Subject: Tethered helicopter to carry our emergency radios

Hello,

We are a young company that restores mobile coverage after storms and earthquakes. We want a small unmanned electric helicopter, with one main rotor and a tail rotor, that sits on an inflated float and hovers on a cable for days. Relief crews should be flying the first two next season. After that we expect to need five a year.

It lifts two of our radios to 100 m. Each is 250 x 170 x 100 mm, weighs 5 kg, has four M5 holes on 200 x 130 mm, and must look down freely. Our tether brings 800 V DC and one optical fibre. It hangs with about 6 kg at full height, and a gust can pull it with 600 N.

The landing site allows a rotor of 5 m at most. Three people lift the aircraft, so it may weigh 65 kg with radios, without tether. It travels with the main blades off in a van with 4 m of floor and 1.4 m between the wheel arches. Any battery is shipped separately, so it must come out without dismantling the body.

It starts from a raised pad on our trailer, 2.8 m square. We would also like to use level ground. It works outdoors in rain.

If ground power fails, it needs three minutes of powered flight to come down. Someone outside the rotor must be able to cut both rotors by radio, even if the flight computer has hung.

We aim at 60,000 euros each for parts and labour, and cannot pay for tooling that five a year won't repay. Our builder is a general prototype shop with milling, turning, grinding, sheet metal, welding, woodworking, 3D printing and sewing. It buys in castings, mouldings, composites, electronics and coatings.

Regards

The designer's answer:

**What the hover asks for**

Two radios are 10 kg. I budget 50 kg for the whole aircraft, but the pieces add up nearer to 58 kg, so I size the drive for 58 plus 6 kg of tether: 628 N of thrust.

I choose a rotor of 4.27 m with three blades of 130 mm chord, at 500 rpm. Its disc of 14.3 m² needs about 3.1 kW to push the air down (ideal plus 15%). Blade drag takes 2.1 kW at a tip speed of 112 m/s and a drag coefficient of 0.012. That makes 5.2 kW, or 99 N m.

A rotor at the 5 m limit, with the same chord and tip speed, needs 2.6 + 2.5 kW. Next to nothing is gained, and the torque rises to 114 N m because it turns slower.

At the permitted 65 kg the smaller rotor would need 109 N m. So mass is cut wherever a plate can have windows.

**Turning a slow rotor with a fast motor**

The motor is a bought outrunner of 6 kW, 10 kW at peak, weighing 2.6 kg. Driving the mast directly would take six times its torque, and roughly six times its mass. A gear pair at this power needs lubricating in a tight case. A toothed belt runs dry: 22 to 140 teeth give 6.36 to 1.

At 540 rpm and 3% belt loss, the mast gets 103 N m continuously and 171 at peak. Peak torque pulls the belt with 171 / 0.178 = 960 N, against its 1,400 N. Slots in the motor plate set the tension.

Two sprag clutches of 138 N m in the pulley's hub let the rotor run on if the motor stops. One alone would not carry the peak.

The 30 mm steel mast runs in a pair of angular-contact bearings on the deck, which take the lift, and in one floating bearing above. A 10 mm shoulder screw crosses mast and hub. At an overload of 185 N m it sees 6.2 kN on each side, or 79 MPa in shear.

**Holding three blades**

A blade of about 1.75 kg, centred at 1.3 m, pulls with 7.3 kN at 540 rpm. Two 7075 straps carry it. At their 12 mm holes the section is 2 x 22 x 5 mm, so 33 MPa. With its grip, a blade loads the thrust bearing with 7.7 kN, against a static rating of 21 kN. One M8 screw, grade 12.9, holds that bearing on the spindle, at 210 MPa of its 970 proof stress; its fatigue is still to be worked out. The two ball bearings slide on the spindle and take none of that pull.

Each blade flaps on needle bearings between stops at 9 degrees down and 13 up, and rests on a rubber pad. The pitch arm's ball lies on the flap axis, so flapping does not change the pitch.

Carbon blades would be lighter, but fifteen a year would have to repay moulds. The price aim decides for routed spruce. A brass nose weight in each blade guards against flutter. Wood varies, so a trim rod in the tip is cut to balance each blade. Disc springs keep the root clamped as the wood moves. The phenolic linings between root and straps hold the blade spread by friction and damp its swing.

**Steering the rotor**

Three servos move a swashplate through 28 mm or tilt it by up to 10 degrees; their 22.5 mm each way does not allow both in full. Each gives 14 N m on a 45 mm horn, or 311 N. I allow 300 N a link, an estimate that must be measured. A scissor turns the upper ring with the hub. A ball in an acetal guide holds the lower ring still.

**Keeping the nose straight**

The tail rotor sits 2.58 m behind the mast, which leaves 125 mm between the two discs. The hover needs 99 / 2.58 = 38 N there, and peak torque 66 N. It can give 94 N.

A shaft from the mast would need bearings along the boom and an angle drive. A 1.5 kW motor at the end needs three wires, so its speed sets the heading.

Boom and stays are bought carbon tubes. If the two stays took all of the full thrust, each would carry 94 x 2.40 / 0.22 = 1.0 kN. Over 1.82 m, a stay of 18 x 1 mm buckles at about 0.5 kN, taking 90 GPa. A spreader half way raises that to about 1.9 kN. I expect the tail's first modes near 14 Hz, between the rotor's 9 and 27; a knock test must confirm it.

**A body around the tether**

The tether hangs from an eye on the mast's axis, under a load cell. A gust of 600 N bends the 8 mm anchor plate between screws 230 mm apart: 34.5 N m on 27 mm of net width, or 120 MPa. 6061-T6 bears twice that.

The body is 270 mm wide. Enclosing the pulley would take over 360 mm, so its rim stands out through a slot in each side plate, under a folded guard.

Deck, top frame and bulkheads are laser-cut 6061 plate; the first two have machined seats. Floor, trays, side plates and pulley guards are 5052 sheet. At five a year, castings would never repay their patterns. The few odd shapes, such as the tether guide, are printed in nylon.

The float is an inflated ring under a plywood tray, in a sewn cover. The radios hang from the tray inside the ring and look down through its open middle.

**Power, reserve and stop**

A 12 kW converter in the nose turns 800 V into 50 V; the hover takes about 6.4 kW. It balances the boom together with the battery. Four fans cool it.

The battery holds 44 V x 14 Ah = 616 Wh. Using 80% gives about 4.6 minutes.

Two contactors in series feed both motor controllers. Their coils share one line through an arming plug, a radio stop relay and a transistor of the flight computer. Any of them cuts both rotors.

Cables to the floor run down behind the deck and forward below the pulley. The tail motor's cable runs inside the boom.

**Building and reaching it**

1. The floor gets its electrics and anchor.
2. The deck gets mast, servo columns, pulley and top frame, then motor and belt, and goes onto the bulkheads.
3. Swashplate, hub and grips follow.
4. Side plates with their pulley guards, converter, battery and boom close the body, and the float bolts on below.
5. Everything runs without blades first.

The battery sits in a drawer, which slides out forward once four screws are out and its leads are unplugged. The floor units are reached by taking off a side plate, which has 17 screws besides the fan's and the guard's. Their own screws enter from below, so replacing one also means taking off the float.

**Check against the brief**

- Payload of 10 kg at 100 m, for days: to be tested. The hover needs 99 of 103 N m, which is a thin margin, and the grips' bearings swing under full load all that time. The motor's heating and those bearings' life must be calculated first.
- Rotor within 5 m: met, 4.27 m.
- 65 kg: estimated at 50 to 58 kg, to be weighed. The float has two handles; the third person needs one too.
- Van: met, 3.54 m of 4 m long and 1.24 m of 1.4 m wide over the float, if one tail blade is tied pointing up; otherwise a tip can touch the van's floor.
- Radios: met; the tray has holes for their M5 screws on 200 x 130 mm, and the radios reach 277 mm from the float's axis, inside its opening of 306 mm radius.
- Tether's 800 V and fibre: met, 15 A at 12 kW through a socket for 1,000 V, 20 A and one fibre. The buyer must confirm that the tether has an earth core.
- Tether pull of 600 N: met at the anchor plate by calculation; the whole path is to be pull-tested. Holding height against it, straight down, would take about 189 N m, more than the 171 at peak, so the aircraft sinks in such a gust; the buyer must say how far it may, or the motor must grow.
- Battery removal: missed. Two leads only 0.1 m long join the back of the battery's switch to the bus block. Their plugs lie 170 mm inside the nose, behind a gap 42 mm high and 61 mm wide, which no hand passes, so a side plate has to come off. The leads must be about 0.2 m longer, for the drawer to bring the plugs out. Where their slack lies, clear of the bulkhead and the other cables, is still to be worked out; the model has the short leads.
- Three minutes of reserve: to be tested. At 44 V the motor's no-load speed is 3,520 rpm and the hover needs 3,180, so sagging cells may limit it first. Cells, leads and motor may lose 4.2 V at some 145 A; their resistance must be worked out before the test.
- Radio stop without the flight computer: met by the circuit. A single contactor that welded shut in flight would defeat the stop, so two sit in series, in one case and on one coil line, and either cuts both rotors. When the aircraft is armed, the flight computer looks for a weld in either one. The motor controllers are charged through a mirror contact on each contactor; a welded one holds its own open, and the voltage jumps instead of rising slowly. Two welds in the same flight would still defeat the stop. So would the stop receiver's single relay if it stuck closed, so the stop is to be tried before each flight. A second relay in series must still be added.
- Raised pad: met, with the tail over its edge, if the mast comes down within 0.4 m of the pad's middle. Landing that exactly is still to be shown in flight.
- Level ground: missed. The tail rotor sweeps 62 mm below the float. I keep the straight, low boom, but its end mount must carry the tail motor higher, by those 62 mm plus a ground clearance still to be set. That twists the boom, whose strength and modes must be worked out again; until then only the pad will do. The model still has the low mount.
- Rain: to be tested. The power board is covered, but the body is open at the back and on top. So its other electronics, servos, fans and plugs are bought sealed to IP65. The board's own plugs are not sealed: they sit at notches in its cover, where spray from the side can reach them. They must be sealed or shielded before release. Both motors have open cooling windows, so their windings, and the main motor's Hall sensors, are bought potted. The whole aircraft has yet to run under a sprinkler.
- 60,000 euros: not costed. Wooden blades, cut plate, bought tubes and the absence of moulds serve it. Quotes and shop hours are missing.
- First two next season: not shown; the changes above and delivery times need a schedule.

Other weak spots are mine too. The pulley's rim stands 46 mm out of each side plate. A sheet-metal guard encloses it there, also for the runs without blades, but the body is open at the back and on top, so nobody may come near while the aircraft is armed. Each kilogram added takes about 1.4 N m of the hover's spare 4. At full tilt the scissor's two halves touch in the top 5 mm of the swashplate's travel, so the flight computer limits the two together, to what the first rotor head allows when it is moved by hand. There is no rotor brake, and no second tail motor. So the blades run on after a stop, and a failed tail motor lets the aircraft spin; whether to add either is a question to the buyer.

design.py (build123d, millimetres) builds the pieces and their assembly, and ends with product, the parts list, where each made piece names the folder of its shop programs. Its other words: bodies: what moves as one, the first standing still; joins: how the copies of a body hold; joints: a tree, each at 0 in the pose drawn; stops: copies that meet at the end of a range; loops: pins that close a linkage; couples: gears, screws, belts and cables; cables: drawn only; order: each copy with the way it comes from, and how far; show: about six seconds of the product at work; bends: pressed aside as the other moves; edge: stands at a table's edge; yearly: how many are made in a year; spec: the ratings, loads, sizes and flows of such a product; drives: what moves each axis; tools: tool points with their payload; balances: it walks, flies, swims or balances. Part 1 of 5:

FILE: design.py
"""Everfly: a tethered electric helicopter on an inflated ring. The mast is the z axis, the nose is +x."""

import math
from collections import defaultdict
from contextlib import contextmanager
from functools import cache

from build123d import *


# ---------------------------------------------------------------- standard sizes
PITCH = {3: 0.5, 4: 0.7, 5: 0.8, 6: 1, 8: 1.25, 10: 1.5}
CORE = {3: 2.5, 4: 3.3, 5: 4.2, 6: 5, 8: 6.8}
CLEAR = {3: 3.4, 4: 4.5, 5: 5.5, 6: 6.6, 8: 9}
CAP_HEAD = {4: (7, 4, 3), 5: (8.5, 5, 4), 6: (10, 6, 5), 8: (13, 8, 6)}  # across, high, key
BUTTON_HEAD = {3: (5.7, 1.65, 2), 4: (7.6, 2.2, 2.5), 5: (9.5, 2.75, 3), 6: (10.5, 3.3, 4)}
LOCK_NUT = {4: (7, 3.2, 5), 5: (8, 4.7, 6.2), 8: (13, 6.8, 9.2), 10: (16, 8.4, 11.4)}  # across flats, hexagon, overall
CLINCH = {4: (5.4, 7.9, 2), 6: (8.7, 11, 4)}  # shank, body, height
WASHER = {4: (4.3, 9, 0.8), 5: (5.3, 10, 1), 8: (8.4, 16, 1.6), 10: (10.5, 20, 2)}  # bore, outside, thick
LARGE_WASHER = {4: (4.3, 12, 1), 6: (6.4, 18, 1.6)}
SUNK_HEAD, JAM_NUT, LEAD_IN = 11.2, 2.5, 0.5
K5, N7 = 0.01, -0.02  # what a bearing's seat has over its nominal size: on a shaft, in a bore
EYE_BALL, EYE_WIDTH, EYE_REACH, EYE_THREAD, EYE_TILT, EYE_TURN = 11.11, 8, 27, 11, 13, 35  # M5 rod end
BALL_SPACER, BALL_NECK, NECKED_TILT = 3, 7.2, 16  # between two necked spacers a rod end tilts further
BALL_OFF = EYE_WIDTH / 2 + BALL_SPACER  # from the face that a rod end is bolted to, to its centre
# P-clips: inside of the band, width, thickness, bend, screw hole, and from the loop's middle to the screw and to the end
CABLE_CLIP = {4: (4, 10, 1.2, 1, 4.4, 10, 15), 6: (6, 10, 1.2, 1, 4.4, 11, 16), 13: (13, 12, 1.4, 1, 5.3, 14.5, 20.5)}
STAY_CLIP, CLIP_LINER, CLIP_GAP = (21, 12, 0.8, 1.5, 5.3, 15, 21), 1.5, 0.2
RING_TERMINAL = (0.8, 4, 17.8)  # thick, barrel, from the stud to the sleeve's end
FAN, FAN_HOLES, FAN_BORE, FAN_HUB, THIN_FAN, THICK_FAN = 120, 105, 115, 42, 25, 38

# ---------------------------------------------------------------- body
FLOOR_Z, TAIL_X, NOSE_X, BODY_Y = 250, -375, 525, 135
SKIN, PLATE, FRAME_T, BEND_R, FLANGE = 2, 6, 8, 2, 21
INNER_Y = BODY_Y - SKIN
SIDE_TOP, SIDE_STEP, SIDE_TAIL, SIDE_NOSE, STEP_X, SLOPE_X = 508, 487, 400, 470, -175, 290
SLOT_LENGTH, SLOT_HEIGHT, SLOT_Z = 260, 30, 355
GUARD, GUARD_EAR, GUARD_PITCH = (270, 36, 53), 17, (290, 14)  # over the pulley's rim: long, high, deep; its ears and their screws
FAN_X, FAN_Z, GRILLE, MESH, MESH_PITCH = 458, 401, 1.5, 8, 9.6
TONGUE_X, TONGUE_Y, FLOOR_END, DRAWER_X = 572, 90, 310, 312  # the battery's tray pulls out forward
DECK_Z, TOP_Z = 372, 495  # undersides
DECK_TOP, FRAME_TOP, FLOOR_TOP = DECK_Z + FRAME_T, TOP_Z + FRAME_T, FLOOR_Z + SKIN
DECK_X, TOP_X = (-365, 290), (-185, 350)
BULKHEAD_X, BULKHEAD_Y, BULKHEAD_SCREW_Y = (-196, 284), 128, 118
FLOOR_SCREWS, DECK_SCREWS, TOP_SCREWS, NOSE_SCREWS = (-330, -100, 165, 295), (-300, 235), (-105, 105, 297), (350, 500)
FLANGE_HOLE = 12  # from a pan's face to the screws in its flanges
SHELF_X, SHELF_Z = 325, 336
COWL, COWL_DEPTH, COWL_SKIN = 128, 39, 1.5
EDGE_TAP = 9
AVIONICS_X, AVIONICS_SIZE, DAMPER_PITCH, DAMPER, DAMPER_STUD = -285, (150, 200), (120, 176), 15, 10
AVIONICS_TOP = DECK_TOP + DAMPER + SKIN
BOARD_SIZE, BOARD_HOLES, BOARD_Y, BOARD_T, STANDOFF = (140, 86), (132, 78), 35, 1.6, 8
LID_WALL, LID_ROOM, LID_GAP, LID_POST, LID_NOTCH = 2, 18, 1, 10, 9  # the power board's cover
LID_TOP = AVIONICS_TOP + STANDOFF + BOARD_T + LID_ROOM + LID_WALL
ANCHOR_SIZE, ANCHOR_SCREW_Y, SOCKET_X, SOCKET_D, LOAD_CELL = (36, 250), 115, 90, 22, 32
FEET = [(-345, 95), (-345, -95), (440, 95), (440, -95), (552, 74), (552, -74)]
FOOT = 12
EARTH_STUD = (48, -8)
# cable clips: size, the middle of the loop, and the way from it to the screw
LOOM_CLIP, FLOOR_CLIPS, DECK_CLIPS = (13, 0, 92, -1), [(6, 205, -90, -1), (4, 230, 112, -1)], [(4, -100, 115.5, 1), (4, 200, 115.5, 1)]

# ---------------------------------------------------------------- drive (inside the body
BELT_PITCH, BELT_TEETH, BELT_W, MAIN_TEETH, MOTOR_TEETH = 8, 153, 20, 140, 22  # round-tooth belt H8M, ISO 13050
BELT_LAND, BELT_BACK = 0.686, 1.554  # inside and outside its cords
BELT_TOOTH, GROOVE, TOOTH_TIP = (5.1, 0.75), (5.5, 0.8), 0.8  # across, and the centre's depth below the land; the radius at a groove's mouth
MOTOR_X = 239  # where the belt is taut
MOTOR_Z, MOTOR_OPENING, MOTOR_SCREW_Y, BELT_SETTING = DECK_TOP + PLATE, 82, 80, 6
PULLEY_Z, PULLEY_FACE, PULLEY_WEB, PULLEY_RIM, PULLEY_BOSS, PULLEY_LIP = 343, 24, 6, 340, 80, (362, 2)
PULLEY_BOLTS, PULLEY_HOLES, PULLEY_HOLE = 50, 112, 100
MOTOR_PULLEY_L, MOTOR_PULLEY_FLANGE, MOTOR_SHAFT, MOTOR_PILOT, MOTOR_HOLES = 26, (60, 1.5), 17, 35, 42
MAST_D, MAST_BORE, MAST_WAIST, MAST_FOOT, MAST_TOP = 30, 18, 35, 320, 690
MAST_BEARING = (MAST_D, 55, 13)
SPIGOT_D, SPIGOT, BLOCK_FLANGE, BLOCK_BOLTS, BLOCK_LIP = 66, 2, 90, 55, 48
SPIGOT_RELIEF = 0.3  # a bearing block's spigot ends short of its recess's floor, so the flange alone seats
FLOAT = 0.5  # the upper bearing is free by this much each way; the lower pair carries the lift
LOWER_BEARING_Z, UPPER_BEARING_Z = DECK_TOP - SPIGOT, FRAME_TOP - SPIGOT + FLOAT
CLUTCH, CLUTCH_Z, MAST_NUT = (MAST_D, 62, 16), 333, 10
MAST_KEY, CLUTCH_KEY, MOTOR_KEY = (30, 8, 5, 3.1), (32, 6, 6, 2), (20, 5, 5, 3)  # long, wide, high, sunk; the mast's is the low key of DIN 6885-3
CLUTCH_KEYWAY = 2  # in the bore of a CSK30PP
PICKUP_X, TARGET_Z, TARGET_T, TARGET_HUB, TARGET_LOBES, TARGET_LOBE = 54, 368.5, 1.5, 46, 4, (62, 14)  # a lobe: reach, width

# ---------------------------------------------------------------- rotor head
ROTOR_R, AZIMUTH, DROOP, FLAP_Z = 2135, -94, 5, 676
BALL_R, BALL_LEAD = 82, 60  # pitch links: radius, and angle ahead of their blades
FLAP_R, HORN = BALL_R * math.cos(math.radians(BALL_LEAD)), BALL_R * math.sin(math.radians(BALL_LEAD))
FORK_W, FORK_SLOT, FORK_END, FORK_TOP, FORK_BOTTOM, FLAP_PIN = 50, 33, 23, 16, -26, 12
FLAP_BEARING, FLAP_RING = (15, 21, 16), 16.5  # HK1516, and the length of its inner ring
EYE_HALF, EYE_D, EYE_HEEL, EYE_FILLET, NIPPLE_X = 14, 42, 6, 2.5, 12  # the spindle's eye
FLAP_DOWN, FLAP_UP, CONING = 9, 13, 1.5  # the hard stops, and the blades' rise in the hover
FORK_FLOOR = (EYE_HALF + FORK_END * math.sin(math.radians(FLAP_DOWN))) / math.cos(math.radians(FLAP_DOWN))  # the eye lies on its edge
FORK_BACK = EYE_HALF * (math.cos(math.radians(FLAP_UP)) + math.sin(math.radians(FLAP_UP)))  # the eye's heel meets it
PAD, PAD_X, PAD_ROOM = (29, 12, 8), 13, 1  # at rest a blade sinks into it as far as DROOP
HUB_BOSS, HUB_FLATS, HUB_BOLT, HUB_BOLT_Z, HUB_FILLET = 44, 40, 10, -44, 8.5
GRIP_BEARING, THRUST = (17, 35, 10), (17, 30, 9)
END_WASHER_D, CUP_BORE = 26, 22  # the 51103's shoulders: each backs its washer past the ball track
GRIP_X, GRIP_W, GRIP_H, GRIP_LIP, HORN_T = (28, 98), 54, 40, 3, 12
INNER_X, OUTER_X, THRUST_X, END_WASHER = GRIP_X[0] + GRIP_LIP, 63, 75, 5
GRIP_PLAY, GRIP_LAND, GRIP_MOUTH = 0.3, 30, 35.5  # at the spindle's eye; between the bearings; beyond them
GRIP_COVER_T, GRIP_COVER_SCREWS, GRIP_COVER_TAP = 2, 44, 8
STRAP_T, STRAP_W, STRAP_BOLTS = 5, 34, [(x, y) for x in (42, 80) for y in (-22, 22)]
FOLD_X, ROOT_PITCH, ROOT_T, ROOT_BUSH, ROOT_BOLT, ROOT_BOLT_L = 256, 35, 28, 16, 12, 60
BUSH_SHORT, LEAD = 1, 3  # the bushes leave the bolts' pull to the root's faces; a blade may lead by so many degrees
DISC_SPRING, DISCS, DISC_FITTED = (12.2, 25, 1.5), 4, 1.65  # 2.05 high when free; each stack presses with 2.9 kN
SHIM = (ROOT_BOLT_L - GRIP_H - 2 * STRAP_T - DISCS * DISC_FITTED) / 2
ROOT_SPACER = (GRIP_H - ROOT_T) / 2
BLADE = dict(root=-58, pad=60, full=260, tip=ROTOR_R - FLAP_R - FOLD_X, root_w=74, root_t=ROOT_T, lead=32, chords=(130, 130), twists=(13, 11), foil="Joukowski", thick=0.11, edge=1.2)
ROOT_PLATE_T, ROOT_PLATE_END, ROOT_PLATE_Y, ROOT_DOWEL = 3, 75, (-38, 28), 6
WEIGHT_L, WEIGHT_BACK, WEIGHT_DOWEL, WEIGHT_DOWEL_PITCH = 560, 19.5, (4, 28, 8), 120  # the dowel: across, long, in the brass
TRIM_ROD, TRIM_DEPTH, TRIM_Y = (8, 40), 80, 6  # in the tip, cut to the length that balances its blade
SWASH_Z, SLIDE, TILT = 568, (-19, 9), 10
SWASH_BALL, SWASH_BEARING = (35, 62, 35, 22, 53), (80, 100, 10)  # bore, outside, ball width, ring width, sphere
SLIDER_Z = (-20.5, 22)
SERVO_R, SERVO_ANGLES, SERVO_Z, SERVO_HORN, SERVO_TRAVEL = 100, (60, 180, 300), 437, 45, 30
UPPER_BALL_Z, ARM_W = 21, 16
SCISSOR_ANGLE, SCISSOR_PIVOT, SCISSOR_BALL_R, SCISSOR_ARM, SCISSOR_LINK, SCISSOR_TONGUE = -35, (36, -38), 62, 52, 50, 11.8
SCISSOR_PIN, SCISSOR_BUSH, SCISSOR_W, SCISSOR_T = 6, (8, 10), 20, 12
GUIDE_X, GUIDE_BORE_X, GUIDE_SIZE, GUIDE_PIN, GUIDE_SCREWS, GUIDE_TAP = -150, -142, (40, 32, 106), 8, (30, 23), 14
GUIDE_BALL = (16, 10)  # sphere, width
SERVO_CASE, SERVO_SHAFT_X, SERVO_EARS, SERVO_SQUARE = (64, 33, 48), 16, (74, 20), 8
HORN_SQUARE = SERVO_SQUARE + 0.06  # it slides onto the servo's square; retaining compound fills the play, and the end screw clamps it
COLUMN_R, COLUMN_W, COLUMN_SCREWS = 72, 104, 86
COLUMN_DOWEL, COLUMN_DOWEL_X = (4, 12), 15  # one in each end: they hold the mast's two bearing seats in line
COLUMN_T = SERVO_SHAFT_X - SERVO_HORN  # the middle of a column, beside its servo link

# ---------------------------------------------------------------- tail (stations are measured along the boom from its root)
BOOM_ROOT, BOOM_FALL = (-215, 0, 307.5), 1.2
FRONT_TUBE, REAR_TUBE = (38, 1.5), (35, 1.5)  # carbon: the tail's first modes lie near 14 Hz, between the rotor's 9 and 27
CARRIERS, CARRIER_T, CARRIER_H, CARRIER_SCREW = (-20, -145), 12, 28, 8
COUPLING_S, COUPLING_L, COUPLING_D = -1049, 60, 44
BOOM_END, TAIL_S = -2316, -2366
SADDLE_S, SADDLE_RINGS, SADDLE_TOP, SADDLE_EAR, SADDLE_SCREW = -780, 72, 29, 14, 10
POSTS, POST_H, RECEIVER = (36, 30), 100, (85, 60, 36)
SPREADER_S, SPREADER_T, STAY_CLAMP_S, STAY_CLAMP_T, STAY_CLAMP_W = -836, 10, -1770, 16, 54
STAY_ROOT, STAY_TUBE, STAY_END = (-178, 110), (18, 1), 37
CLAMP_EAR, CLAMP_SLIT, CLAMP_REACH = 20, 4, 13
MOUTH_Y = 11  # where the tail motor's cable enters the boom
MODEM_S, MODEM, TIES, AERIAL_S, AERIAL = -580, (200, 52, 34), (-671, -580, -490), -657, 150
MOUNT_SOCKET, PADDLE, TAIL_MOTOR_HOLES = 36, (-18, -12), 18
TAIL_R, TAIL_Y, TAIL_ANGLE, TAIL_BOLTS, TAIL_PLATE, TAIL_BOSS_HOLES = 320, 43, -52, (41, 55), 3, 11
TAIL_BLADE = dict(root=28, pad=64, full=125, tip=TAIL_R, root_w=24, root_t=8, lead=12, chords=(48, 22), twists=(21, 9), foil="NACA", thick=0.13, edge=0.9)

# ---------------------------------------------------------------- cushion
CUSHION_X, RING_R, RING_HALF_W, CLOTH = 20, 455, 145, 0.5
TRAY_T, TRAY_R, TRAY_RIB = 9, 460, 70
LACING_R, LACING_ANGLES = 295, (19, 55, 125, 161, 199, 235, 305, 341)
TRAY_TOP = FLOOR_Z - FOOT - CLOTH
TRAY_Z = TRAY_TOP - TRAY_T
SEAM_Z = (TRAY_Z + CLOTH) / 2
NECK_R, NECK_OVAL, NECK_H = 232, 0.72, 9
# rows of the cover from its seam: radius, height, depth of the gathers, slant of the cloth
UPPER_COVER = [(603, SEAM_Z, 13, 12), (596, 151, 11, 24), (576, 184, 9, 40), (544, 212, 9, 56), (504, 230, 7, 73), (TRAY_R + 3, TRAY_TOP, 0, 90)]
LOWER_COVER = [(603, SEAM_Z, 13, 12), (596, 82, 18, 22), (577, 50, 22, 40), (548, 24, 22, 58), (512, 7.5, 15, 74), (470, CLOTH, 0, 90)]
PLEATS = ((23, 0.4, 0), (34, 0.35, 80), (9, 0.25, 125))  # waves round the cover: count, share, phase
CUSHION_BOLTS, FUNNEL_D, FUNNEL_H, FUNNEL_BOLTS, FUNNEL_FLANGE, THROAT, BELL_R = (300, 210), 72, 110, 47, 4, 40, 30
FUNNEL_WINDOW, PLUG_HOLE = (50, 56), 68  # the second leaves room for fingers round the tether's plug
HANDLE, HANDLE_ANGLES, HANDLE_AT, HANDLE_LEAN = (135, 85, 14, 2), (-90, 90), (597, 90), 17  # wide, high, strap, thick

# ---------------------------------------------------------------- bought units
MOTOR_D, MOTOR_H, MOTOR_BASE, MOTOR_LUG, MOTOR_LEADS = 130, 92, 14, 45, (-21, -7, 7, 21)
TAIL_MOTOR_D, TAIL_MOTOR_H, TAIL_MOTOR_BASE, TAIL_BOSS = 70, 40, (60, 10), 8
SERVO_TOP, SERVO_EAR, SERVO_LEAD = 13, 3, 22
PICKUP, PICKUP_GAP, LOAD_CELL_H, SOCKET_H, UNIT_TAP, SOCKET_OUT = 30, 1, 28, 28, 8, 4
NOSE_SOCKET, NOSE_SOCKET_X, NOSE_SOCKET_Y, NOSE_SOCKET_HOLES = (22, 34, 24), 558, 42, 22
# size, fixing holes, their thread, place, and sockets: (face, the other two coordinates, cable)
CONVERTER = dict(size=(195, 124, 142), holes=(150, 90), thread=5, at=(NOSE_X - 97.5, 0, SHELF_Z), sockets=dict(tether=("-x", -50, 26, 6), plus=("-x", 32, 24, 9), minus=("-x", 48, 24, 9), data=("+y", 80, 14, 5)))
BATTERY = dict(size=(220, 140, 78), holes=(150, 110), thread=5, at=(432, 0, FLOOR_TOP), sockets=dict(plus=("+y", 66, 18, 9), minus=("+y", 82, 18, 9), data=("+x", 20, 66, 5)))
BATTERY_SWITCH = dict(size=(90, 48, 40), holes=(50, 0), thread=4, at=(402, 105, FLOOR_TOP),
                      sockets=dict(cells_plus=("+x", 1, 18, 9), cells_minus=("+x", 15, 18, 9), plus=("-x", 1, 18, 9), minus=("-x", 15, 18, 9), key=("+x", -15, 32, 4)))
MAIN_ESC = dict(size=(140, 76, 42), holes=(120, 56), thread=4, at=(180, -36, FLOOR_TOP),
                sockets=dict(plus=("+y", -55, 20, 9), minus=("+y", 35, 20, 9), u=("+x", -22, 22, 8), v=("+x", -8, 22, 8), w=("+x", 6, 22, 8), hall=("+x", 20, 22, 4), signal=("-x", 10, 34, 3)))
TAIL_ESC = dict(size=(80, 44, 22), holes=(60, 0), thread=4, at=(-298, 78, FLOOR_TOP), sockets=dict(plus=("+x", 2, 16, 5), minus=("+x", 13, 16, 5), motor=("+x", -11, 16, 6), signal=("-x", -10, 12, 3)))
BUS_BLOCK = dict(size=(70, 64, 36), holes=(50, 0), thread=4, at=(215, 60, FLOOR_TOP),
                 sockets=dict(plus=("+x", -21, 28, 9), minus=("+x", -7, 28, 9), cells_plus=("+x", 7, 18, 9), cells_minus=("+x", 21, 18, 9), contactor=("-x", -12, 20, 9), main=("-y", 0, 20, 9),
                              tail=("-x", 24, 16, 5), board=("+y", 14, 29, 5), media=("+y", -8, 18, 4)))
CONTACTOR = dict(size=(108, 54, 70), holes=(72, 0), thread=4, at=(106, 48, FLOOR_TOP), sockets=dict(feed=("+x", 0, 20, 9), main=("-y", 19, 20, 9), tail=("-x", 4, 16, 5), coil=("+y", -16, 42, 3)))  # two in one case
SURGE_BOX = dict(size=(66, 60, 40), holes=(46, 0), thread=4, at=(66, -85, FLOOR_TOP), sockets=dict(tether=("+y", 24, 20, 6), earth=("+y", -18, 7, 3), converter=("+x", -5, 9, 6)))
MEDIA_BOX = dict(size=(90, 64, 26), holes=(70, 0), thread=4, at=(-115, -50, FLOOR_TOP),
                 sockets=dict(fibre=("+x", 20, 16, 3), autopilot=("-x", -10, 14, 4), left=("+y", 22, 16, 6), right=("+y", 34, 16, 6), supply=("+y", -10, 16, 4)))
AUTOPILOT = dict(size=(130, 64, 60), holes=(100, 0), thread=4, at=(AVIONICS_X, -47, AVIONICS_TOP),
                 sockets=dict(main=("-x", -20, 14, 3), modem=("-x", -20, 36, 4), receiver=("-x", 0, 44, 4), tail=("-x", 18, 24, 3), board=("+x", 10, 46, 5),
                              cell=("-x", -25, 6, 3), lidar=("-x", -14, 6, 3), media=("-x", -4, 14, 4), pickup=("+x", 4, 20, 3)))
STOP_RECEIVER = dict(size=(70, 50, 22), holes=(50, 0), thread=4, at=(AVIONICS_X, BOARD_Y, LID_TOP), sockets=dict(lead=("-x", -8, 11, 3)))
RADIO = dict(size=(250, 170, 100), holes=(200, 130), thread=5, at=(CUSHION_X, 162, TRAY_Z), sockets=dict(feed=("-x", 0, 45, 6)))
LIDAR = dict(size=(44, 48, 24), holes=(0, 30), thread=5, at=(-115, 0, TRAY_Z), sockets=dict(lead=("-y", 0, 14, 3)))
# latching plugs of 3 mm pitch along the board's edges: the way that each faces, its place along that edge, its rows, and its pins in a row.
# Only the three servos share a size, and they share their pin-out too
BOARD_PLUGS = dict(servo_1=(90, -34, 2, 3), servo_2=(90, -14, 2, 3), servo_3=(90, 6, 2, 3), fans=(90, 26, 2, 1), autopilot=(0, 12, 2, 5),
                   supply=(180, 24, 1, 4), arming=(180, 8, 1, 2), stop=(180, -8, 2, 2), contactor=(180, -24, 1, 3))
PLUG_PITCH, PLUG_DEPTH, PLUG_PEG, PLUG_PEG_AHEAD = 3, 9, 3, 4.32  # Micro-Fit 3.0 headers: their pins stand back from the edge, their pegs ahead of the pins
PLUG_PEGS = {1: 0, 2: 0, 3: 0, 4: 4.7, 5: 7.7}  # between the pegs, by the pins in a row

UP = (Align.CENTER, Align.CENTER, Align.MIN)
DOWN = (Align.CENTER, Align.CENTER, Align.MAX)
OUT = (Align.MIN, Align.CENTER)
CUT = Mode.SUBTRACT


# ---------------------------------------------------------------- helpers
def sin(angle):
    return math.sin(math.radians(angle))


def cos(angle):
    return math.cos(math.radians(angle))


def polar(r, angle):
    return r * cos(angle), r * sin(angle)


def grid(dx, dy, x=0, y=0):
    """The corners of a dx by dy pattern about (x, y); two holes if one pitch is 0."""
    return sorted({(x + i * dx / 2, y + j * dy / 2) for i in (-1, 1) for j in (-1, 1)})


def fixings(item):
    return grid(*item["holes"], *item["at"][:2])


def facing(point, way, x_dir=None):
    """A place whose z points along way."""
    return Plane(origin=point, z_dir=way, x_dir=x_dir).location


def chamfered(profile):
    """Corners (diameter, z) or (diameter, z, chamfer) of a turned section as points (radius, z)."""
    corners, points = [Vector(p[0] / 2, p[1]) for p in profile], []
    for k, corner in enumerate(corners):
        near = (corners[k - 1], corners[(k + 1) % len(corners)])
        points += [corner + (other - corner).normalized() * profile[k][2] for other in near] if len(profile[k]) > 2 else [corner]
    return [(p.X, p.Y) for p in points]


def half_section(profile):
    with BuildSketch(Plane.XZ) as section:
        with BuildLine():
            Polyline(chamfered(profile), close=True)
        make_face()
    return section.sketch


def turned(profile):
    with BuildPart() as piece:
        revolve(half_section(profile), Axis.Z)
    return piece.part


def ring(bore, outside, length, edge=0.3):
    return [(bore, 0, edge), (outside, 0, edge), (outside, length, edge), (bore, length, edge)]


@cache
def tap_hole(d, depth):
    """A blind thread below z = 0, with the core drilled three pitches deeper."""
    end = depth + 3 * PITCH[d]
    return turned([(0, 0), (d, 0), (d, -depth), (CORE[d], -depth), (CORE[d], -end), (0, -end - 0.3 * CORE[d])])


@cache
def drill_hole(d, depth):
    """A blind hole below z = 0, with room for a slanted mouth."""
    return turned([(0, 1), (d, 1), (d, -depth), (0, -depth - 0.3 * d)])


def outline(points):
    with BuildSketch() as shape:
        with BuildLine():
            Polyline(points, close=True)
        make_face()
    return shape.sketch


def windows(field, radius):
    """The openings between a plate's ribs, with their corners rounded; slivers stay solid."""
    with BuildSketch() as cut:
        for face in field.faces():
            if face.area > 28 * radius**2:
                add(face.fillet_2d(radius, sharp_corners(face)))
    return cut.sketch


def sharp_corners(face, inside=False):
    """The vertices at which a flat face's outline turns outward, or inward."""
    found = []
    for vertex in face.outer_wire().vertices():
        at = Vector(vertex)
        ways = [edge.tangent_at(0) if (edge.position_at(0) - at).length < 1e-4 else -edge.tangent_at(1) for edge in face.edges() if min((edge.position_at(t) - at).length for t in (0, 1)) < 1e-4]
        middle = sum(ways, Vector())
        if len(ways) == 2 and middle.length > 0.2 and face.is_inside(at + middle.normalized() * 0.2) != inside:
            found.append(vertex)
    return found


def channel(width, depth, thickness, radius):
    """The section of a bent pan: its web on y = 0, its flanges toward +y."""
    with BuildSketch() as section:
        RectangleRounded(width, 2 * depth + 20, radius + thickness, align=(Align.CENTER, Align.MIN))
        with Locations((0, thickness)):
            RectangleRounded(width - 2 * thickness, 2 * depth, radius, align=(Align.CENTER, Align.MIN), mode=CUT)
        Rectangle(width, depth, align=(Align.CENTER, Align.MIN), mode=Mode.INTERSECT)
    return section.sketch


def mesh_spots():
    """The middles of the hexagonal openings that fill a fan's bore and stop a finger."""
    spots = [(MESH_PITCH * (i + j / 2), MESH_PITCH * j * sin(60)) for i in range(-8, 9) for j in range(-8, 9)]
    return [p for p in spots if math.hypot(*p) < (FAN_BORE - MESH) / 2]


def pitch_radius(teeth):
    return BELT_PITCH * teeth / (2 * math.pi)


def pulley_outline(teeth):
    """Round grooves with rounded mouths, one of them centred on +x."""
    rim, groove_r = pitch_radius(teeth) - BELT_LAND, GROOVE[0] / 2
    centre, inside = Vector(rim - GROOVE[1], 0), rim - TOOTH_TIP
    mouth = math.degrees(math.acos((centre.X**2 + inside**2 - (groove_r + TOOTH_TIP) ** 2) / (2 * centre.X * inside)))
    flanks = [centre + (Vector(polar(inside, side * mouth)) - centre).normalized() * groove_r for side in (-1, 1)]
    with BuildLine() as tooth:
        RadiusArc(polar(rim, -mouth), flanks[0], -TOOTH_TIP)
        ThreePointArc(flanks[0], (centre.X - groove_r, 0), flanks[1])
        RadiusArc(flanks[1], polar(rim, mouth), -TOOTH_TIP)
        ThreePointArc(*[polar(rim, a) for a in (mouth, 180 / teeth, 360 / teeth - mouth)])
    return Face(Wire([edge.rotate(Axis.Z, k * 360 / teeth) for k in range(teeth) for edge in tooth.wire().edges()]))


def board_plug(name):
    """The mouth of a plug on the power board, at the board's edge."""
    way, along, *_ = BOARD_PLUGS[name]
    x, y = polar(1, way)
    return facing((along, BOARD_SIZE[1] / 2, 0) if way == 90 else (x * BOARD_SIZE[0] / 2, along, 0), (x, y, 0), (-y, x, 0))


BOOM = Pos(BOOM_ROOT) * Rot(0, -BOOM_FALL, 0)


def across_boom(station, thickness):
    """The place of a plate that stands across the boom, its y up."""
    return BOOM * facing((station - thickness / 2, 0, 0), (1, 0, 0), (0, 1, 0))


def stay_balls(side):
    return Vector(STAY_ROOT[0], side * STAY_ROOT[1], FRAME_TOP + BALL_OFF), (BOOM * Pos(STAY_CLAMP_S, side * (STAY_CLAMP_W / 2 + BALL_OFF), 0)).position


def clip_screw(size, x, y, way):
    return x, y + way * CABLE_CLIP[size][5]


STAY_ENDS = [(BOOM.inverse() * Pos(ball)).position for ball in stay_balls(1)]
STAY_RUN = STAY_ENDS[0] - STAY_ENDS[1]
STAY_SLOPE, STAY_MIDDLE = math.degrees(math.atan(STAY_RUN.Z / STAY_RUN.X)), STAY_ENDS[1] + STAY_RUN * (SPREADER_S - STAY_CLAMP_S) / STAY_RUN.X
SPREADER_END = round(STAY_MIDDLE.Y - STAY_CLIP[0] / 2 - STAY_CLIP[2], 1), round(STAY_MIDDLE.Z - STAY_CLIP[5] / cos(STAY_SLOPE), 1)  # beside and above the boom
CARRIER_SCREWS = [(BOOM * Pos(s, 0, z)).position for s in CARRIERS for z in (-CARRIER_SCREW, CARRIER_SCREW)]
FLOOR_NUTS, DRAWER_NUTS, SHELF_NUTS = [[(x, z) for x in xs] for xs, z in ((FLOOR_SCREWS, FLOOR_Z + FLANGE_HOLE), (NOSE_SCREWS, FLOOR_Z + FLANGE_HOLE), (NOSE_SCREWS, SHELF_Z - FLANGE_HOLE))]
EDGE_SCREWS = [(x, z + FRAME_T / 2) for xs, z in ((DECK_SCREWS, DECK_Z), (TOP_SCREWS, TOP_Z)) for x in xs]
GUARD_SCREWS = grid(*GUARD_PITCH, 0, SLOT_Z)
MOTOR_SCREWS, ROOT_DOWELS = grid(0, 2 * MOTOR_SCREW_Y, MOTOR_X), grid(30, 24, 43)
COLUMN_HOLES, COLUMN_PINS = [[tuple((Rot(0, 0, a) * Pos(COLUMN_R - FRAME_T / 2, COLUMN_T + x)).position)[:2] for a in SERVO_ANGLES for x in xs]
                             for xs in ((-COLUMN_SCREWS / 2, COLUMN_SCREWS / 2), (COLUMN_DOWEL_X,))]
NOSE_SOCKETS = grid(0, 2 * NOSE_SOCKET_Y, NOSE_SOCKET_X)
NOSE_SOCKET_SCREWS = [p for x, y in NOSE_SOCKETS for p in grid(0, NOSE_SOCKET_HOLES, x, y)]
BULKHEAD_HOLES = [(x, side * BULKHEAD_SCREW_Y) for x in BULKHEAD_X for side in (-1, 1)]
FLOOR_UNITS = (MAIN_ESC, TAIL_ESC, BUS_BLOCK, CONTACTOR, SURGE_BOX, MEDIA_BOX)
FUNNEL_HOLES = [polar(FUNNEL_BOLTS, a) for a in range(45, 360, 90)]
RADIO_HOLES = [(x, side * y) for x, y in fixings(RADIO) for side in (-1, 1)]
CABLE_HOLE = (-85, 50, 30)  # x, y, diameter, in the floor and the cushion's tray


# ================================================================ body
@cache
def make_side_plate():
    """Drawn flat: x along the body, y the height above the pad."""
    corners = [(TAIL_X, FLOOR_Z), (NOSE_X, FLOOR_Z), (NOSE_X, SIDE_NOSE), (SLOPE_X, SIDE_TOP), (STEP_X, SIDE_TOP), (STEP_X, SIDE_STEP), (TAIL_X, SIDE_TAIL)]
    with BuildPart() as plate:
        with BuildSketch() as flat:
            Polygon(*corners, align=None)
            fillet(flat.vertices().group_by(Axis.X)[-1].sort_by(Axis.Y)[-1], 8)
            fillet(sharp_corners(flat.face()), 2)
            with Locations((0, SLOT_Z)):
                RectangleRounded(SLOT_LENGTH, SLOT_HEIGHT, 2, mode=CUT)
            with Locations(GUARD_SCREWS):
                Circle(CLINCH[4][0] / 2, mode=CUT)
            with Locations((FAN_X, FAN_Z)):
                Circle(FAN_BORE / 2, mode=CUT)
            with Locations(*FLOOR_NUTS, *DRAWER_NUTS, *SHELF_NUTS, *EDGE_SCREWS, *[(p.X, p.Z) for p in CARRIER_SCREWS], *grid(FAN_HOLES, FAN_HOLES, FAN_X, FAN_Z)):
                Circle(CLEAR[4] / 2, mode=CUT)
        extrude(amount=SKIN)
    return plate.part


def bent_pan(start, end, nuts, openings, tongue=0):
    """A pan between the side plates, with holes for clinch nuts in its flanges."""
    with BuildPart() as pan:
        with BuildSketch(Plane.YZ.offset(start)):
            add(channel(2 * INNER_Y, FLANGE, SKIN, BEND_R))
        extrude(amount=end - start)
        if tongue:
            with BuildSketch() as lip:
                with Locations((end, 0)):
                    Rectangle(tongue, 2 * TONGUE_Y, align=OUT)
                fillet(lip.vertices().group_by(Axis.X)[-1], 10)
            extrude(amount=SKIN)
        extrude(openings, SKIN, mode=CUT)
        with Locations([facing((x, 0, FLANGE_HOLE), (0, 1, 0)) for x in nuts]):
            Hole(CLINCH[4][0] / 2)
    return pan.part


def floor_openings():
    with BuildSketch() as cut:
        with Locations(*[p for item in FLOOR_UNITS for p in fixings(item)], *BULKHEAD_HOLES, *[clip_screw(*clip) for clip in FLOOR_CLIPS]):
            Circle(CLEAR[4] / 2)
        with Locations(grid(*CUSHION_BOLTS, CUSHION_X)):
            Circle(CLINCH[6][0] / 2)
        with Locations(*grid(0, 2 * ANCHOR_SCREW_Y), EARTH_STUD):
            Circle(CLEAR[5] / 2)
        Circle(CLEAR[8] / 2)
        with Locations((SOCKET_X, 0)):
            Circle(SOCKET_D / 2 + 0.2)
        with Locations(CABLE_HOLE[:2]):
            Circle(CABLE_HOLE[2] / 2)
        for x, y, length, width in ((-272, -30, 110, 150), (-150, 35, 60, 90)):
            with Locations((x, y)):
                RectangleRounded(length, width, 12)  # air and lightness
    return cut.sketch


@cache
def make_floor_pan():
    return bent_pan(TAIL_X, FLOOR_END, FLOOR_SCREWS, floor_openings())


def drawer_openings():
    with BuildSketch() as cut:
        with Locations(*NOSE_SOCKET_SCREWS, *fixings(BATTERY_SWITCH)):
            Circle(CLEAR[4] / 2)
        with Locations(fixings(BATTERY)):
            SlotCenterToCenter(12, CLEAR[5])  # the battery slides for balance
        with Locations(BATTERY["at"][:2]):
            RectangleRounded(100, 160, 12)  # air and lightness
    return cut.sketch


@cache
def make_battery_tray():
    return bent_pan(DRAWER_X, NOSE_X, NOSE_SCREWS, drawer_openings(), TONGUE_X - NOSE_X)


def shelf_openings():
    with BuildSketch() as cut:
        with Locations(fixings(CONVERTER)):
            Circle(CLEAR[5] / 2)
        with Locations((CONVERTER["at"][0], 0)):
            RectangleRounded(115, 90, 12)
        with Locations(grid(0, 186, CONVERTER["at"][0])):
            RectangleRounded(160, 40, 12)
    return cut.sketch


@cache
def make_nose_shelf():
    """Drawn with its flanges up; it is fitted with them down."""
    return bent_pan(SHELF_X, NOSE_X, NOSE_SCREWS, shelf_openings())


@cache
def fan_openings():
    with BuildSketch() as opening:
        RegularPolygon(MESH / 2, 6, major_radius=False, rotation=30)
    with BuildSketch() as holes:
        with Locations(grid(FAN_HOLES, FAN_HOLES)):
            Circle(CLEAR[4] / 2)
    return Sketch([Pos(spot) * opening.face() for spot in mesh_spots()] + holes.faces())


COWL_FLAT = COWL - 4 * COWL_SKIN - 3  # each side's width, which leaves the corners open


@cache
def make_nose_cowl():
    with BuildPart() as cowl:
        for plane in (Plane.YZ, Plane.XZ):
            with BuildSketch(plane):
                add(channel(COWL, COWL_DEPTH, COWL_SKIN, COWL_SKIN))
            extrude(amount=COWL_FLAT / 2, both=True)
        extrude(fan_openings(), COWL_SKIN, mode=CUT)
    return cowl.part


@cache
def make_pulley_guard():
    """A folded hood, open toward +z, where its ears lie on the side plate."""
    length, high, deep = GUARD
    end, corners = length / 2, COWL - COWL_FLAT  # the corners are open, as the cowl's are
    half = [(end, 0), (end, deep - COWL_SKIN), (end + GUARD_EAR, deep - COWL_SKIN), (end + GUARD_EAR, deep), (end - COWL_SKIN, deep), (end - COWL_SKIN, COWL_SKIN)]
    with BuildSketch() as hat:
        add(outline(half + [(-x, y) for x, y in half[::-1]]))
        fillet(sharp_corners(hat.face(), inside=True), COWL_SKIN)
        fillet([corner for corner in sharp_corners(hat.face()) if abs(Vector(corner).X) < end + 1], 2 * COWL_SKIN)
    with BuildPart() as guard:
        with BuildSketch(Plane.XZ):
            add(hat.sketch)
        extrude(amount=(high - corners) / 2, both=True)
        with BuildSketch(Plane.YZ):
            add(channel(high, deep, COWL_SKIN, COWL_SKIN))
        extrude(amount=(length - corners) / 2, both=True)
        with Locations([(x, y, deep) for x, y in grid(*GUARD_PITCH)]):
            Hole(CLEAR[4] / 2)
    return guard.part


@cache
def make_fan_grille():
    with BuildPart() as grille:
        with BuildSketch():
            RectangleRounded(FAN + 2, FAN + 2, 6)
        extrude(amount=GRILLE)
        extrude(fan_openings(), GRILLE, mode=CUT)
    return grille.part


def tower_ribs():
    """What carries a mast bearing and the three columns, in the deck and the top frame alike."""
    with BuildSketch() as ribs:
        Circle(76)
        with Locations((-27, 0)):
            Rectangle(18, 2 * INNER_Y)
        with PolarLocations(0, 2, 133, 188):
            Rectangle(200, 16, align=OUT)
        Rectangle(105, 60, align=OUT)
    return ribs.sketch


def plate_with_windows(ends, rail, bars, more):
    """A plate between the side plates: rails, cross bars (x, width), the tower's ribs and more are left standing."""
    with BuildSketch() as field:
        with Locations((ends[0], 0)):
            Rectangle(ends[1] - ends[0], 2 * (INNER_Y - rail), align=OUT)
        for x, width in bars:
            with Locations((x, 0)):
                Rectangle(width, 2 * INNER_Y, mode=CUT)
        add(tower_ribs(), mode=CUT)
        add(more, mode=CUT)
    with BuildSketch() as plate:
        with Locations((ends[0], 0)):
            RectangleRounded(ends[1] - ends[0], 2 * INNER_Y, 3, align=OUT)
        add(windows(field.sketch, 4), mode=CUT)
    return plate.sketch


def top_frame_outline():
    with BuildSketch() as pad:
        with Locations((TOP_X[0], 0)):
            Rectangle(GUIDE_X + GUIDE_SIZE[0] / 2 + 1 - TOP_X[0], GUIDE_SIZE[1] + 4, align=OUT)
    return plate_with_windows(TOP_X, 18, ((TOP_X[0], 36), (105, 18), (TOP_X[1], 32)), pad.sketch)  # the motor lifts out through the front window


@cache
def make_top_frame():
    with BuildPart() as frame:
        extrude(top_frame_outline(), FRAME_T)
        with Locations((0, 0, FRAME_T)):
            CounterBoreHole(BLOCK_LIP / 2, SPIGOT_D / 2, SPIGOT)
        with Locations(*grid(BLOCK_BOLTS, BLOCK_BOLTS), *grid(0, 2 * STAY_ROOT[1], STAY_ROOT[0])):
            Hole(5 / 2)
        with Locations(*COLUMN_HOLES, *grid(*GUIDE_SCREWS, GUIDE_X)):
            Hole(CLEAR[4] / 2)
        with Locations(COLUMN_PINS):
            Hole(COLUMN_DOWEL[0] / 2)
        with Locations([facing((x, side * INNER_Y, FRAME_T / 2), (0, side, 0)) for x in TOP_SCREWS for side in (-1, 1)]):
            add(tap_hole(4, EDGE_TAP), mode=CUT)
    return frame.part


def deck_outline():
    with BuildSketch() as pads:
        with Locations((MOTOR_X, 0)):
            Circle(MOTOR_OPENING / 2 + 14)
            Rectangle(24, 2 * INNER_Y)
        Rectangle(DECK_X[1], 30, align=OUT)
    bars = [(x, 14) for x, _ in grid(DAMPER_PITCH[0], 0, AVIONICS_X)] + [(DECK_X[0], 40), (BULKHEAD_X[0], 14), (105, 14), (DECK_X[1], 26)]
    return plate_with_windows(DECK_X, 15, bars, pads.sketch)


@cache
def make_deck():
    with BuildPart() as deck:
        extrude(deck_outline(), FRAME_T)
        with Locations((0, 0, FRAME_T)):
            CounterBoreHole(BLOCK_LIP / 2, SPIGOT_D / 2, SPIGOT)
        with Locations((MOTOR_X, 0)):
            Hole(MOTOR_OPENING / 2)
        with Locations(*MOTOR_SCREWS, (PICKUP_X, 0)):
            Hole(8 / 2)  # the pickup's is M8 x 1
        with Locations(grid(BLOCK_BOLTS, BLOCK_BOLTS)):
            Hole(5 / 2)
        with Locations(*grid(*DAMPER_PITCH, AVIONICS_X), *[clip_screw(*clip) for clip in DECK_CLIPS]):
            Hole(4 / 2)
        with Locations(*COLUMN_HOLES, *BULKHEAD_HOLES):
            Hole(CLEAR[4] / 2)
        with Locations(COLUMN_PINS):
            Hole(COLUMN_DOWEL[0] / 2)
        with Locations([facing((x, side * INNER_Y, FRAME_T / 2), (0, side, 0)) for x in DECK_SCREWS for side in (-1, 1)]):
            add(tap_hole(4, EDGE_TAP), mode=CUT)
    return deck.part


@cache
def make_motor_plate():
    """Its slots tension the belt."""
    with BuildPart() as plate:
        with BuildSketch() as flat:
            Circle(50)
            SlotCenterToCenter(2 * MOTOR_SCREW_Y, 34, rotation=90)
            fillet(sharp_corners(flat.face(), inside=True), 20)
            with Locations(grid(0, 2 * MOTOR_SCREW_Y)):
                SlotCenterToCenter(2 * BELT_SETTING, CLEAR[8], mode=CUT)
        extrude(amount=PLATE)
        Hole(MOTOR_PILOT / 2)
        with Locations(grid(MOTOR_HOLES, MOTOR_HOLES)):
            Hole(CLEAR[6] / 2)
    return plate.part


@cache
def make_bulkhead():
    height = DECK_Z - FLOOR_TOP
    with BuildPart() as bulkhead:
        with BuildSketch():
            RectangleRounded(2 * BULKHEAD_Y, height, 3)
            with Locations(grid(BULKHEAD_SCREW_Y, 0)):
                RectangleRounded(BULKHEAD_SCREW_Y - 12, height - 20, 14, mode=CUT)
        extrude(amount=FRAME_T)
        with Locations([facing((x, y, FRAME_T / 2), (0, y, 0)) for x, y in grid(2 * BULKHEAD_SCREW_Y, height)]):
            add(tap_hole(4, EDGE_TAP), mode=CUT)
    return bulkhead.part


@cache
def make_servo_column():
    """About the middle of its servo's case."""
    low, high = DECK_TOP - SERVO_Z, TOP_Z - SERVO_Z
    with BuildPart() as column:
        with BuildSketch():
            with Locations((0, low)):
                RectangleRounded(COLUMN_W, high - low, 2, align=(Align.CENTER, Align.MIN))
            RectangleRounded(SERVO_CASE[0] + 0.6, SERVO_CASE[1] + 0.6, 2, mode=CUT)
            with Locations((0, low + 20), (0, high - 20)):
                RectangleRounded(70, 24, 8, mode=CUT)
        extrude(amount=FRAME_T)
        with Locations(grid(*SERVO_EARS)):
            Hole(4 / 2)
        with Locations([facing((side * COLUMN_SCREWS / 2, y, FRAME_T / 2), (0, y, 0)) for side in (-1, 1) for y in (low, high)]):
            add(tap_hole(4, EDGE_TAP), mode=CUT)
        with Locations([facing((COLUMN_DOWEL_X, y, FRAME_T / 2), (0, y, 0)) for y in (low, high)]):
            Cylinder(COLUMN_DOWEL[0] / 2, COLUMN_DOWEL[1], align=DOWN, mode=CUT)
    return column.part


@cache
def make_avionics_tray():
    with BuildPart() as tray:
        with BuildSketch():
            RectangleRounded(*AVIONICS_SIZE, 8)
            with Locations(*grid(*DAMPER_PITCH), *grid(*AUTOPILOT["holes"], 0, AUTOPILOT["at"][1])):
                Circle(CLEAR[4] / 2, mode=CUT)
            with Locations(grid(*BOARD_HOLES, 0, BOARD_Y)):
                Circle(CLEAR[3] / 2, mode=CUT)
            with Locations((0, BOARD_Y)):
                RectangleRounded(104, 70, 10, mode=CUT)
        extrude(amount=SKIN)
    return tray.part


@cache
def make_power_board():
    with BuildPart() as board:
        with BuildSketch():
            Rectangle(*BOARD_SIZE)
            with Locations(grid(*BOARD_HOLES)):
                Circle(3.2 / 2, mode=CUT)
            for name, (*_, pins) in BOARD_PLUGS.items():
                with Locations([(board_plug(name) * Pos(x, 0, z)).position for x, z in grid(PLUG_PEGS[pins], 0, 0, PLUG_PEG_AHEAD - PLUG_DEPTH)]):
                    Circle(PLUG_PEG / 2, mode=CUT)
        extrude(amount=BOARD_T)
    return board.part


@cache
def make_board_cover():
    """Stands on the power board's corners, on z = 0. Its skirt sheds the rain, and the plugs pass through notches in it."""
    low, inside = LID_GAP - BOARD_T - STANDOFF, [size + 2 * LID_GAP for size in BOARD_SIZE]
    with BuildPart() as cover:
        for wall, mode in ((LID_WALL, Mode.ADD), (0, CUT)):
            with BuildSketch(Plane.XY.offset(low)):
                RectangleRounded(inside[0] + 2 * wall, inside[1] + 2 * wall, 2 + wall)
            extrude(amount=LID_ROOM + wall - low, mode=mode)
        with Locations(grid(*BOARD_HOLES)):
            Box(LID_POST, LID_POST, LID_ROOM, align=UP)
            Hole(CLEAR[3] / 2)
        with Locations(grid(*STOP_RECEIVER["holes"])):
            Hole(CLEAR[4] / 2)
        for name, (*_, pins) in BOARD_PLUGS.items():
            with Locations(board_plug(name)):
                Box(PLUG_PITCH * (pins + 2), 2 * LID_NOTCH, 4 * LID_WALL, mode=CUT)
    return cover.part


@cache
def make_anchor_plate():  # leads the tether's pull out to the floor's flanges
    with BuildPart() as plate:
        with BuildSketch():
            RectangleRounded(*ANCHOR_SIZE, 8)
            Circle(CLEAR[8] / 2, mode=CUT)
            with Locations(*grid(0, 2 * ANCHOR_SCREW_Y), clip_screw(*LOOM_CLIP)):
                Circle(5 / 2, mode=CUT)
        extrude(amount=FRAME_T)
    return plate.part


# ================================================================ drive
MAST_LENGTH = MAST_TOP - MAST_FOOT
MAST_THREAD, MAST_RELIEF = 11, 3  # M30 x 1.5
MAST_SHOULDERS = (LOWER_BEARING_Z + 2 * MAST_BEARING[2] - MAST_FOOT, UPPER_BEARING_Z - MAST_FOOT)
MAST_KEY_Z = CLUTCH_Z + CLUTCH[2] - MAST_FOOT
MAST_SEAT, MAST_STEM, MAST_SEAT_END = MAST_D + K5, MAST_D - 0.02, MAST_SHOULDERS[1] + MAST_BEARING[2]
MAST = [(MAST_BORE, 0), (MAST_D, 0, 1.2), (MAST_D, MAST_THREAD), (27.6, MAST_THREAD), (27.6, MAST_THREAD + MAST_RELIEF), (MAST_SEAT, MAST_THREAD + MAST_RELIEF),
        (MAST_SEAT, MAST_SHOULDERS[0]), (MAST_WAIST, MAST_SHOULDERS[0], LEAD_IN), (MAST_WAIST, MAST_SHOULDERS[1], LEAD_IN), (MAST_SEAT, MAST_SHOULDERS[1]),
        (MAST_SEAT, MAST_SEAT_END), (MAST_STEM, MAST_SEAT_END), (MAST_STEM, MAST_LENGTH, 1), (MAST_BORE, MAST_LENGTH)]
HUB_BOLT_ANGLE = SCISSOR_ANGLE + 90


@cache
def make_mast():
    with BuildPart() as mast:
        revolve(half_section(MAST), Axis.Z)
        with BuildSketch(Plane.YZ.offset(MAST_D / 2 - MAST_KEY[3])):
            with Locations((0, MAST_KEY_Z)):
                SlotOverall(*MAST_KEY[:2], rotation=90)
        extrude(amount=MAST_D, mode=CUT)
        with Locations(facing((0, 0, FLAP_Z + HUB_BOLT_Z - MAST_FOOT), (1, 0, 0))):
            Hole(HUB_BOLT / 2)
    return mast.part


def block_profile(bore, seat):
    return [(bore, SPIGOT_RELIEF, LEAD_IN), (SPIGOT_D - 0.04, SPIGOT_RELIEF, LEAD_IN), (SPIGOT_D - 0.04, SPIGOT), (BLOCK_FLANGE, SPIGOT, LEAD_IN), (BLOCK_FLANGE, SPIGOT + PLATE, LEAD_IN),
            (64, SPIGOT + PLATE), (64, seat + 3, 1), (BLOCK_LIP, seat + 3, LEAD_IN), (BLOCK_LIP, seat), (bore, seat)]


LOWER_BLOCK, UPPER_BLOCK = block_profile(MAST_BEARING[1] + N7, 2 * MAST_BEARING[2]), block_profile(MAST_BEARING[1] + 0.02, MAST_BEARING[2] + 2 * FLOAT)


def bearing_block(profile):
    with BuildPart() as block:
        revolve(half_section(profile), Axis.Z)
        with Locations(grid(BLOCK_BOLTS, BLOCK_BOLTS)):
            Hole(CLEAR[5] / 2)
    return block.part


@cache
def make_lower_bearing_block():
    return bearing_block(LOWER_BLOCK)


@cache
def make_upper_bearing_block():
    return bearing_block(UPPER_BLOCK)


COLLAR_Z = UPPER_BEARING_Z + MAST_BEARING[2]
COLLAR_H, COLLAR_D, COLLAR_SCREW_Z = SWASH_Z + SLIDER_Z[0] + SLIDE[0] - COLLAR_Z, 46, 9.5
COLLAR = [(MAST_D + 0.03, 0, LEAD_IN), (36, 0, 0.3), (36, 5), (COLLAR_D, 5, LEAD_IN), (COLLAR_D, COLLAR_H, LEAD_IN), (MAST_D + 0.03, COLLAR_H, LEAD_IN)]


@cache
def make_mast_collar():
    with BuildPart() as collar:
        revolve(half_section(COLLAR), Axis.Z)
        with Locations([facing((*polar(COLLAR_D / 2, a), COLLAR_SCREW_Z), (*polar(1, a), 0)) for a in (0, 120)]):
            Cylinder(5 / 2, 12, align=DOWN, mode=CUT)
    return collar.part


MAST_SPACER, WHEEL_SPACER = [ring(MAST_D + 0.1, 36, length) for length in (LOWER_BEARING_Z - TARGET_Z - TARGET_T, TARGET_Z - CLUTCH_Z - 2 * CLUTCH[2])]


@cache
def make_mast_spacer():
    return turned(MAST_SPACER)


@cache
def make_wheel_spacer():
    return turned(WHEEL_SPACER)


@cache
def make_target_wheel():
    """The mast nut clamps it to the mast, so the pickup counts the rotor's turns also while it overruns the motor."""
    with BuildPart() as wheel:
        with BuildSketch() as flat:
            Circle(TARGET_HUB / 2)
            with PolarLocations(0, TARGET_LOBES):
                RectangleRounded(*TARGET_LOBE, 2, align=OUT)
            fillet(sharp_corners(flat.face(), inside=True), 4)
            Circle(MAST_D / 2 + 0.1, mode=CUT)
        extrude(amount=TARGET_T)
    return wheel.part

PULLEY_HUB = [(CLUTCH[1] - 0.05, 0, LEAD_IN), (PULLEY_BOSS - 0.05, 0, LEAD_IN), (PULLEY_BOSS - 0.05, 2), (114, 2, LEAD_IN), (114, PULLEY_Z - CLUTCH_Z, LEAD_IN), (PULLEY_BOSS - 0.05, PULLEY_Z - CLUTCH_Z),
              (PULLEY_BOSS - 0.05, 2 * CLUTCH[2] + 2, 1), (56, 2 * CLUTCH[2] + 2, 0.3), (56, 2 * CLUTCH[2]), (CLUTCH[1] - 0.05, 2 * CLUTCH[2])]
HUB_KEYWAY = CLUTCH[1] / 2 + CLUTCH_KEY[2] - CLUTCH_KEY[3] + 0.2
PULLEY_SCREWS, PULLEY_WINDOWS = [[polar(r, a) for a in range(first, 360, 60)] for r, first in ((PULLEY_BOLTS, 0), (PULLEY_HOLES, 30))]


@cache
def make_pulley_hub():
    with BuildPart() as hub:
        revolve(half_section(PULLEY_HUB), Axis.Z)
        Box(HUB_KEYWAY, CLUTCH_KEY[1], 2 * CLUTCH[2] + 2, align=(Align.MIN, Align.CENTER, Align.MIN), mode=CUT)
        with Locations(PULLEY_SCREWS):
            Hole(6 / 2)
    return hub.part


@cache
def make_main_pulley():
    with BuildPart() as pulley:
        extrude(pulley_outline(MAIN_TEETH), PULLEY_FACE)
        Cylinder(PULLEY_LIP[0] / 2, PULLEY_LIP[1], align=UP)
        with Locations((0, 0, PULLEY_WEB)):
            Cylinder(PULLEY_RIM / 2, PULLEY_FACE, align=UP, mode=CUT)
        Hole(PULLEY_BOSS / 2)
        with Locations(PULLEY_SCREWS):
            Hole(CLEAR[6] / 2)
        with Locations(PULLEY_WINDOWS):
            Hole(PULLEY_HOLE / 2)
    return pulley.part


END_WASHER_PROFILE = ring(8.5, END_WASHER_D, END_WASHER)


@cache
def make_end_washer():
    return turned(END_WASHER_PROFILE)


# ================================================================ rotor head
HUB_BOTTOM = SWASH_Z + SLIDER_Z[1] + SLIDE[1] - FLAP_Z  # the slider's upper stop
PAD_Z = -EYE_HALF - PAD[2]


def hub_boss(lug):
    with BuildSketch() as boss:
        Circle(HUB_BOSS / 2)
        Rectangle(HUB_FLATS, 2 * HUB_BOSS, rotation=HUB_BOLT_ANGLE, mode=Mode.INTERSECT)
        if lug:
            with PolarLocations(0, 1, SCISSOR_ANGLE):
                Rectangle(SCISSOR_PIVOT[0] + 7, SCISSOR_TONGUE, align=OUT)
            fillet(sharp_corners(boss.face(), inside=True), HUB_FILLET)
    return boss.sketch


@cache
def make_hub():
    """About the plane of the flap pins, the first fork along +x."""
    with BuildPart() as hub:
        with BuildSketch(Plane.XY.offset(FORK_BOTTOM)) as star:
            with PolarLocations(0, 3):
                RectangleRounded(FLAP_R + FORK_END, FORK_W, 3, align=OUT)
            fillet(sharp_corners(star.face(), inside=True), HUB_FILLET)
        extrude(amount=FORK_TOP - FORK_BOTTOM)
        with BuildSketch(Plane.XY.offset(-FORK_FLOOR)):
            with PolarLocations(FLAP_R - FORK_BACK, 3):
                RectangleRounded(60, FORK_SLOT, 4.5, align=OUT)
        extrude(amount=FORK_W, mode=CUT)
        with BuildSketch(Plane.XY.offset(PAD_Z)):
            with PolarLocations(FLAP_R + PAD_X, 3):
                SlotOverall(PAD[0] + 2 * PAD_ROOM, PAD[1] + 2 * PAD_ROOM, rotation=90)
        extrude(amount=PAD[2], mode=CUT)
        for lug, top, bottom in ((True, FORK_BOTTOM, SCISSOR_PIVOT[1] - 7), (False, FORK_BOTTOM, HUB_BOTTOM)):
            with BuildSketch(Plane.XY.offset(bottom)):
                add(hub_boss(lug))
            extrude(amount=top - bottom)
        Hole(MAST_D / 2)
        with Locations((0, 0, HUB_BOTTOM)):
            Cone(MAST_D / 2 + LEAD_IN, MAST_D / 2, LEAD_IN, align=UP, mode=CUT)
        with Locations([Rot(0, 0, a) * facing((FLAP_R, 0, 0), (0, 1, 0)) for a in (0, 120, 240)]):
            Cylinder(FLAP_PIN / 2, FORK_W + 2, mode=CUT)
        with Locations(Rot(0, 0, HUB_BOLT_ANGLE) * facing((0, 0, HUB_BOLT_Z), (1, 0, 0))):
            Cylinder(HUB_BOLT / 2, HUB_BOSS, mode=CUT)
        with Locations(Rot(0, 0, SCISSOR_ANGLE) * facing((SCISSOR_PIVOT[0], 0, SCISSOR_PIVOT[1]), (0, 1, 0))):
            Cylinder(SCISSOR_BUSH[0] / 2, SCISSOR_W, mode=CUT)
    return hub.part


@cache
def make_droop_pad():  # 90 Shore A; it carries the blade at rest and cushions the lower stop
    with BuildPart() as pad:
        with BuildSketch():
            SlotOverall(*PAD[:2], rotation=90)
        extrude(amount=PAD[2])
    return pad.part


# The grip's bearings slide on the journal (g5), so that the thrust bearing alone carries the blade's pull
EYE_END, SPINDLE_END, SPINDLE_SEAT, SPINDLE_TAP, NIPPLE_TAP = GRIP_X[0] - GRIP_PLAY, THRUST_X + THRUST[2], GRIP_BEARING[0] - 0.01, 20, 7.5
SPINDLE = [(0, -EYE_HALF), (EYE_D, -EYE_HALF, EYE_HEEL), (EYE_D, EYE_END, LEAD_IN), (SPINDLE_SEAT, EYE_END), (SPINDLE_SEAT, SPINDLE_END, LEAD_IN), (0, SPINDLE_END)]
EYE_W, EYE_BORE, NIPPLE_AT = FORK_SLOT - 0.2, FLAP_BEARING[1] + N7, facing((-EYE_HALF, 0, NIPPLE_X), (-1, 0, 0))


@cache
def make_spindle():
    """Along z from the flap pin, which lies along y; the grease nipple's hole leads in between the needle bearings."""
    with BuildPart() as spindle:
        revolve(half_section(SPINDLE), Axis.Z)
        fillet(spindle.edges().filter_by_position(Axis.Z, EYE_END - 0.1, EYE_END + 0.1).filter_by(GeomType.CIRCLE).sort_by(SortBy.RADIUS)[0], EYE_FILLET)
        Box(2 * EYE_HALF, EYE_W, 4 * SPINDLE_END, mode=Mode.INTERSECT)
        with Locations(facing((0, 0, 0), (0, 1, 0))):
            Hole(EYE_BORE / 2)
        with Locations(NIPPLE_AT):
            add(tap_hole(6, NIPPLE_TAP), mode=CUT)
            add(drill_hole(CORE[6], EYE_HALF), mode=CUT)
        with Locations((0, 0, SPINDLE_END)):
            add(tap_hole(8, SPINDLE_TAP), mode=CUT)
    return spindle.part


GRIP_BORE, BALL_TAP = GRIP_BEARING[1] + N7, 13
LAND_X, MOUTH_X = INNER_X + GRIP_BEARING[2], OUTER_X + GRIP_BEARING[2]
GRIP_CAVITY = [(0, GRIP_X[0]), (GRIP_BORE + 2 * LEAD_IN, GRIP_X[0]), (GRIP_BORE, GRIP_X[0] + LEAD_IN), (GRIP_BORE, LAND_X), (GRIP_LAND, LAND_X), (GRIP_LAND, OUTER_X),
               (GRIP_BORE, OUTER_X), (GRIP_BORE, MOUTH_X), (GRIP_MOUTH, MOUTH_X), (GRIP_MOUTH, GRIP_X[1]), (0, GRIP_X[1])]
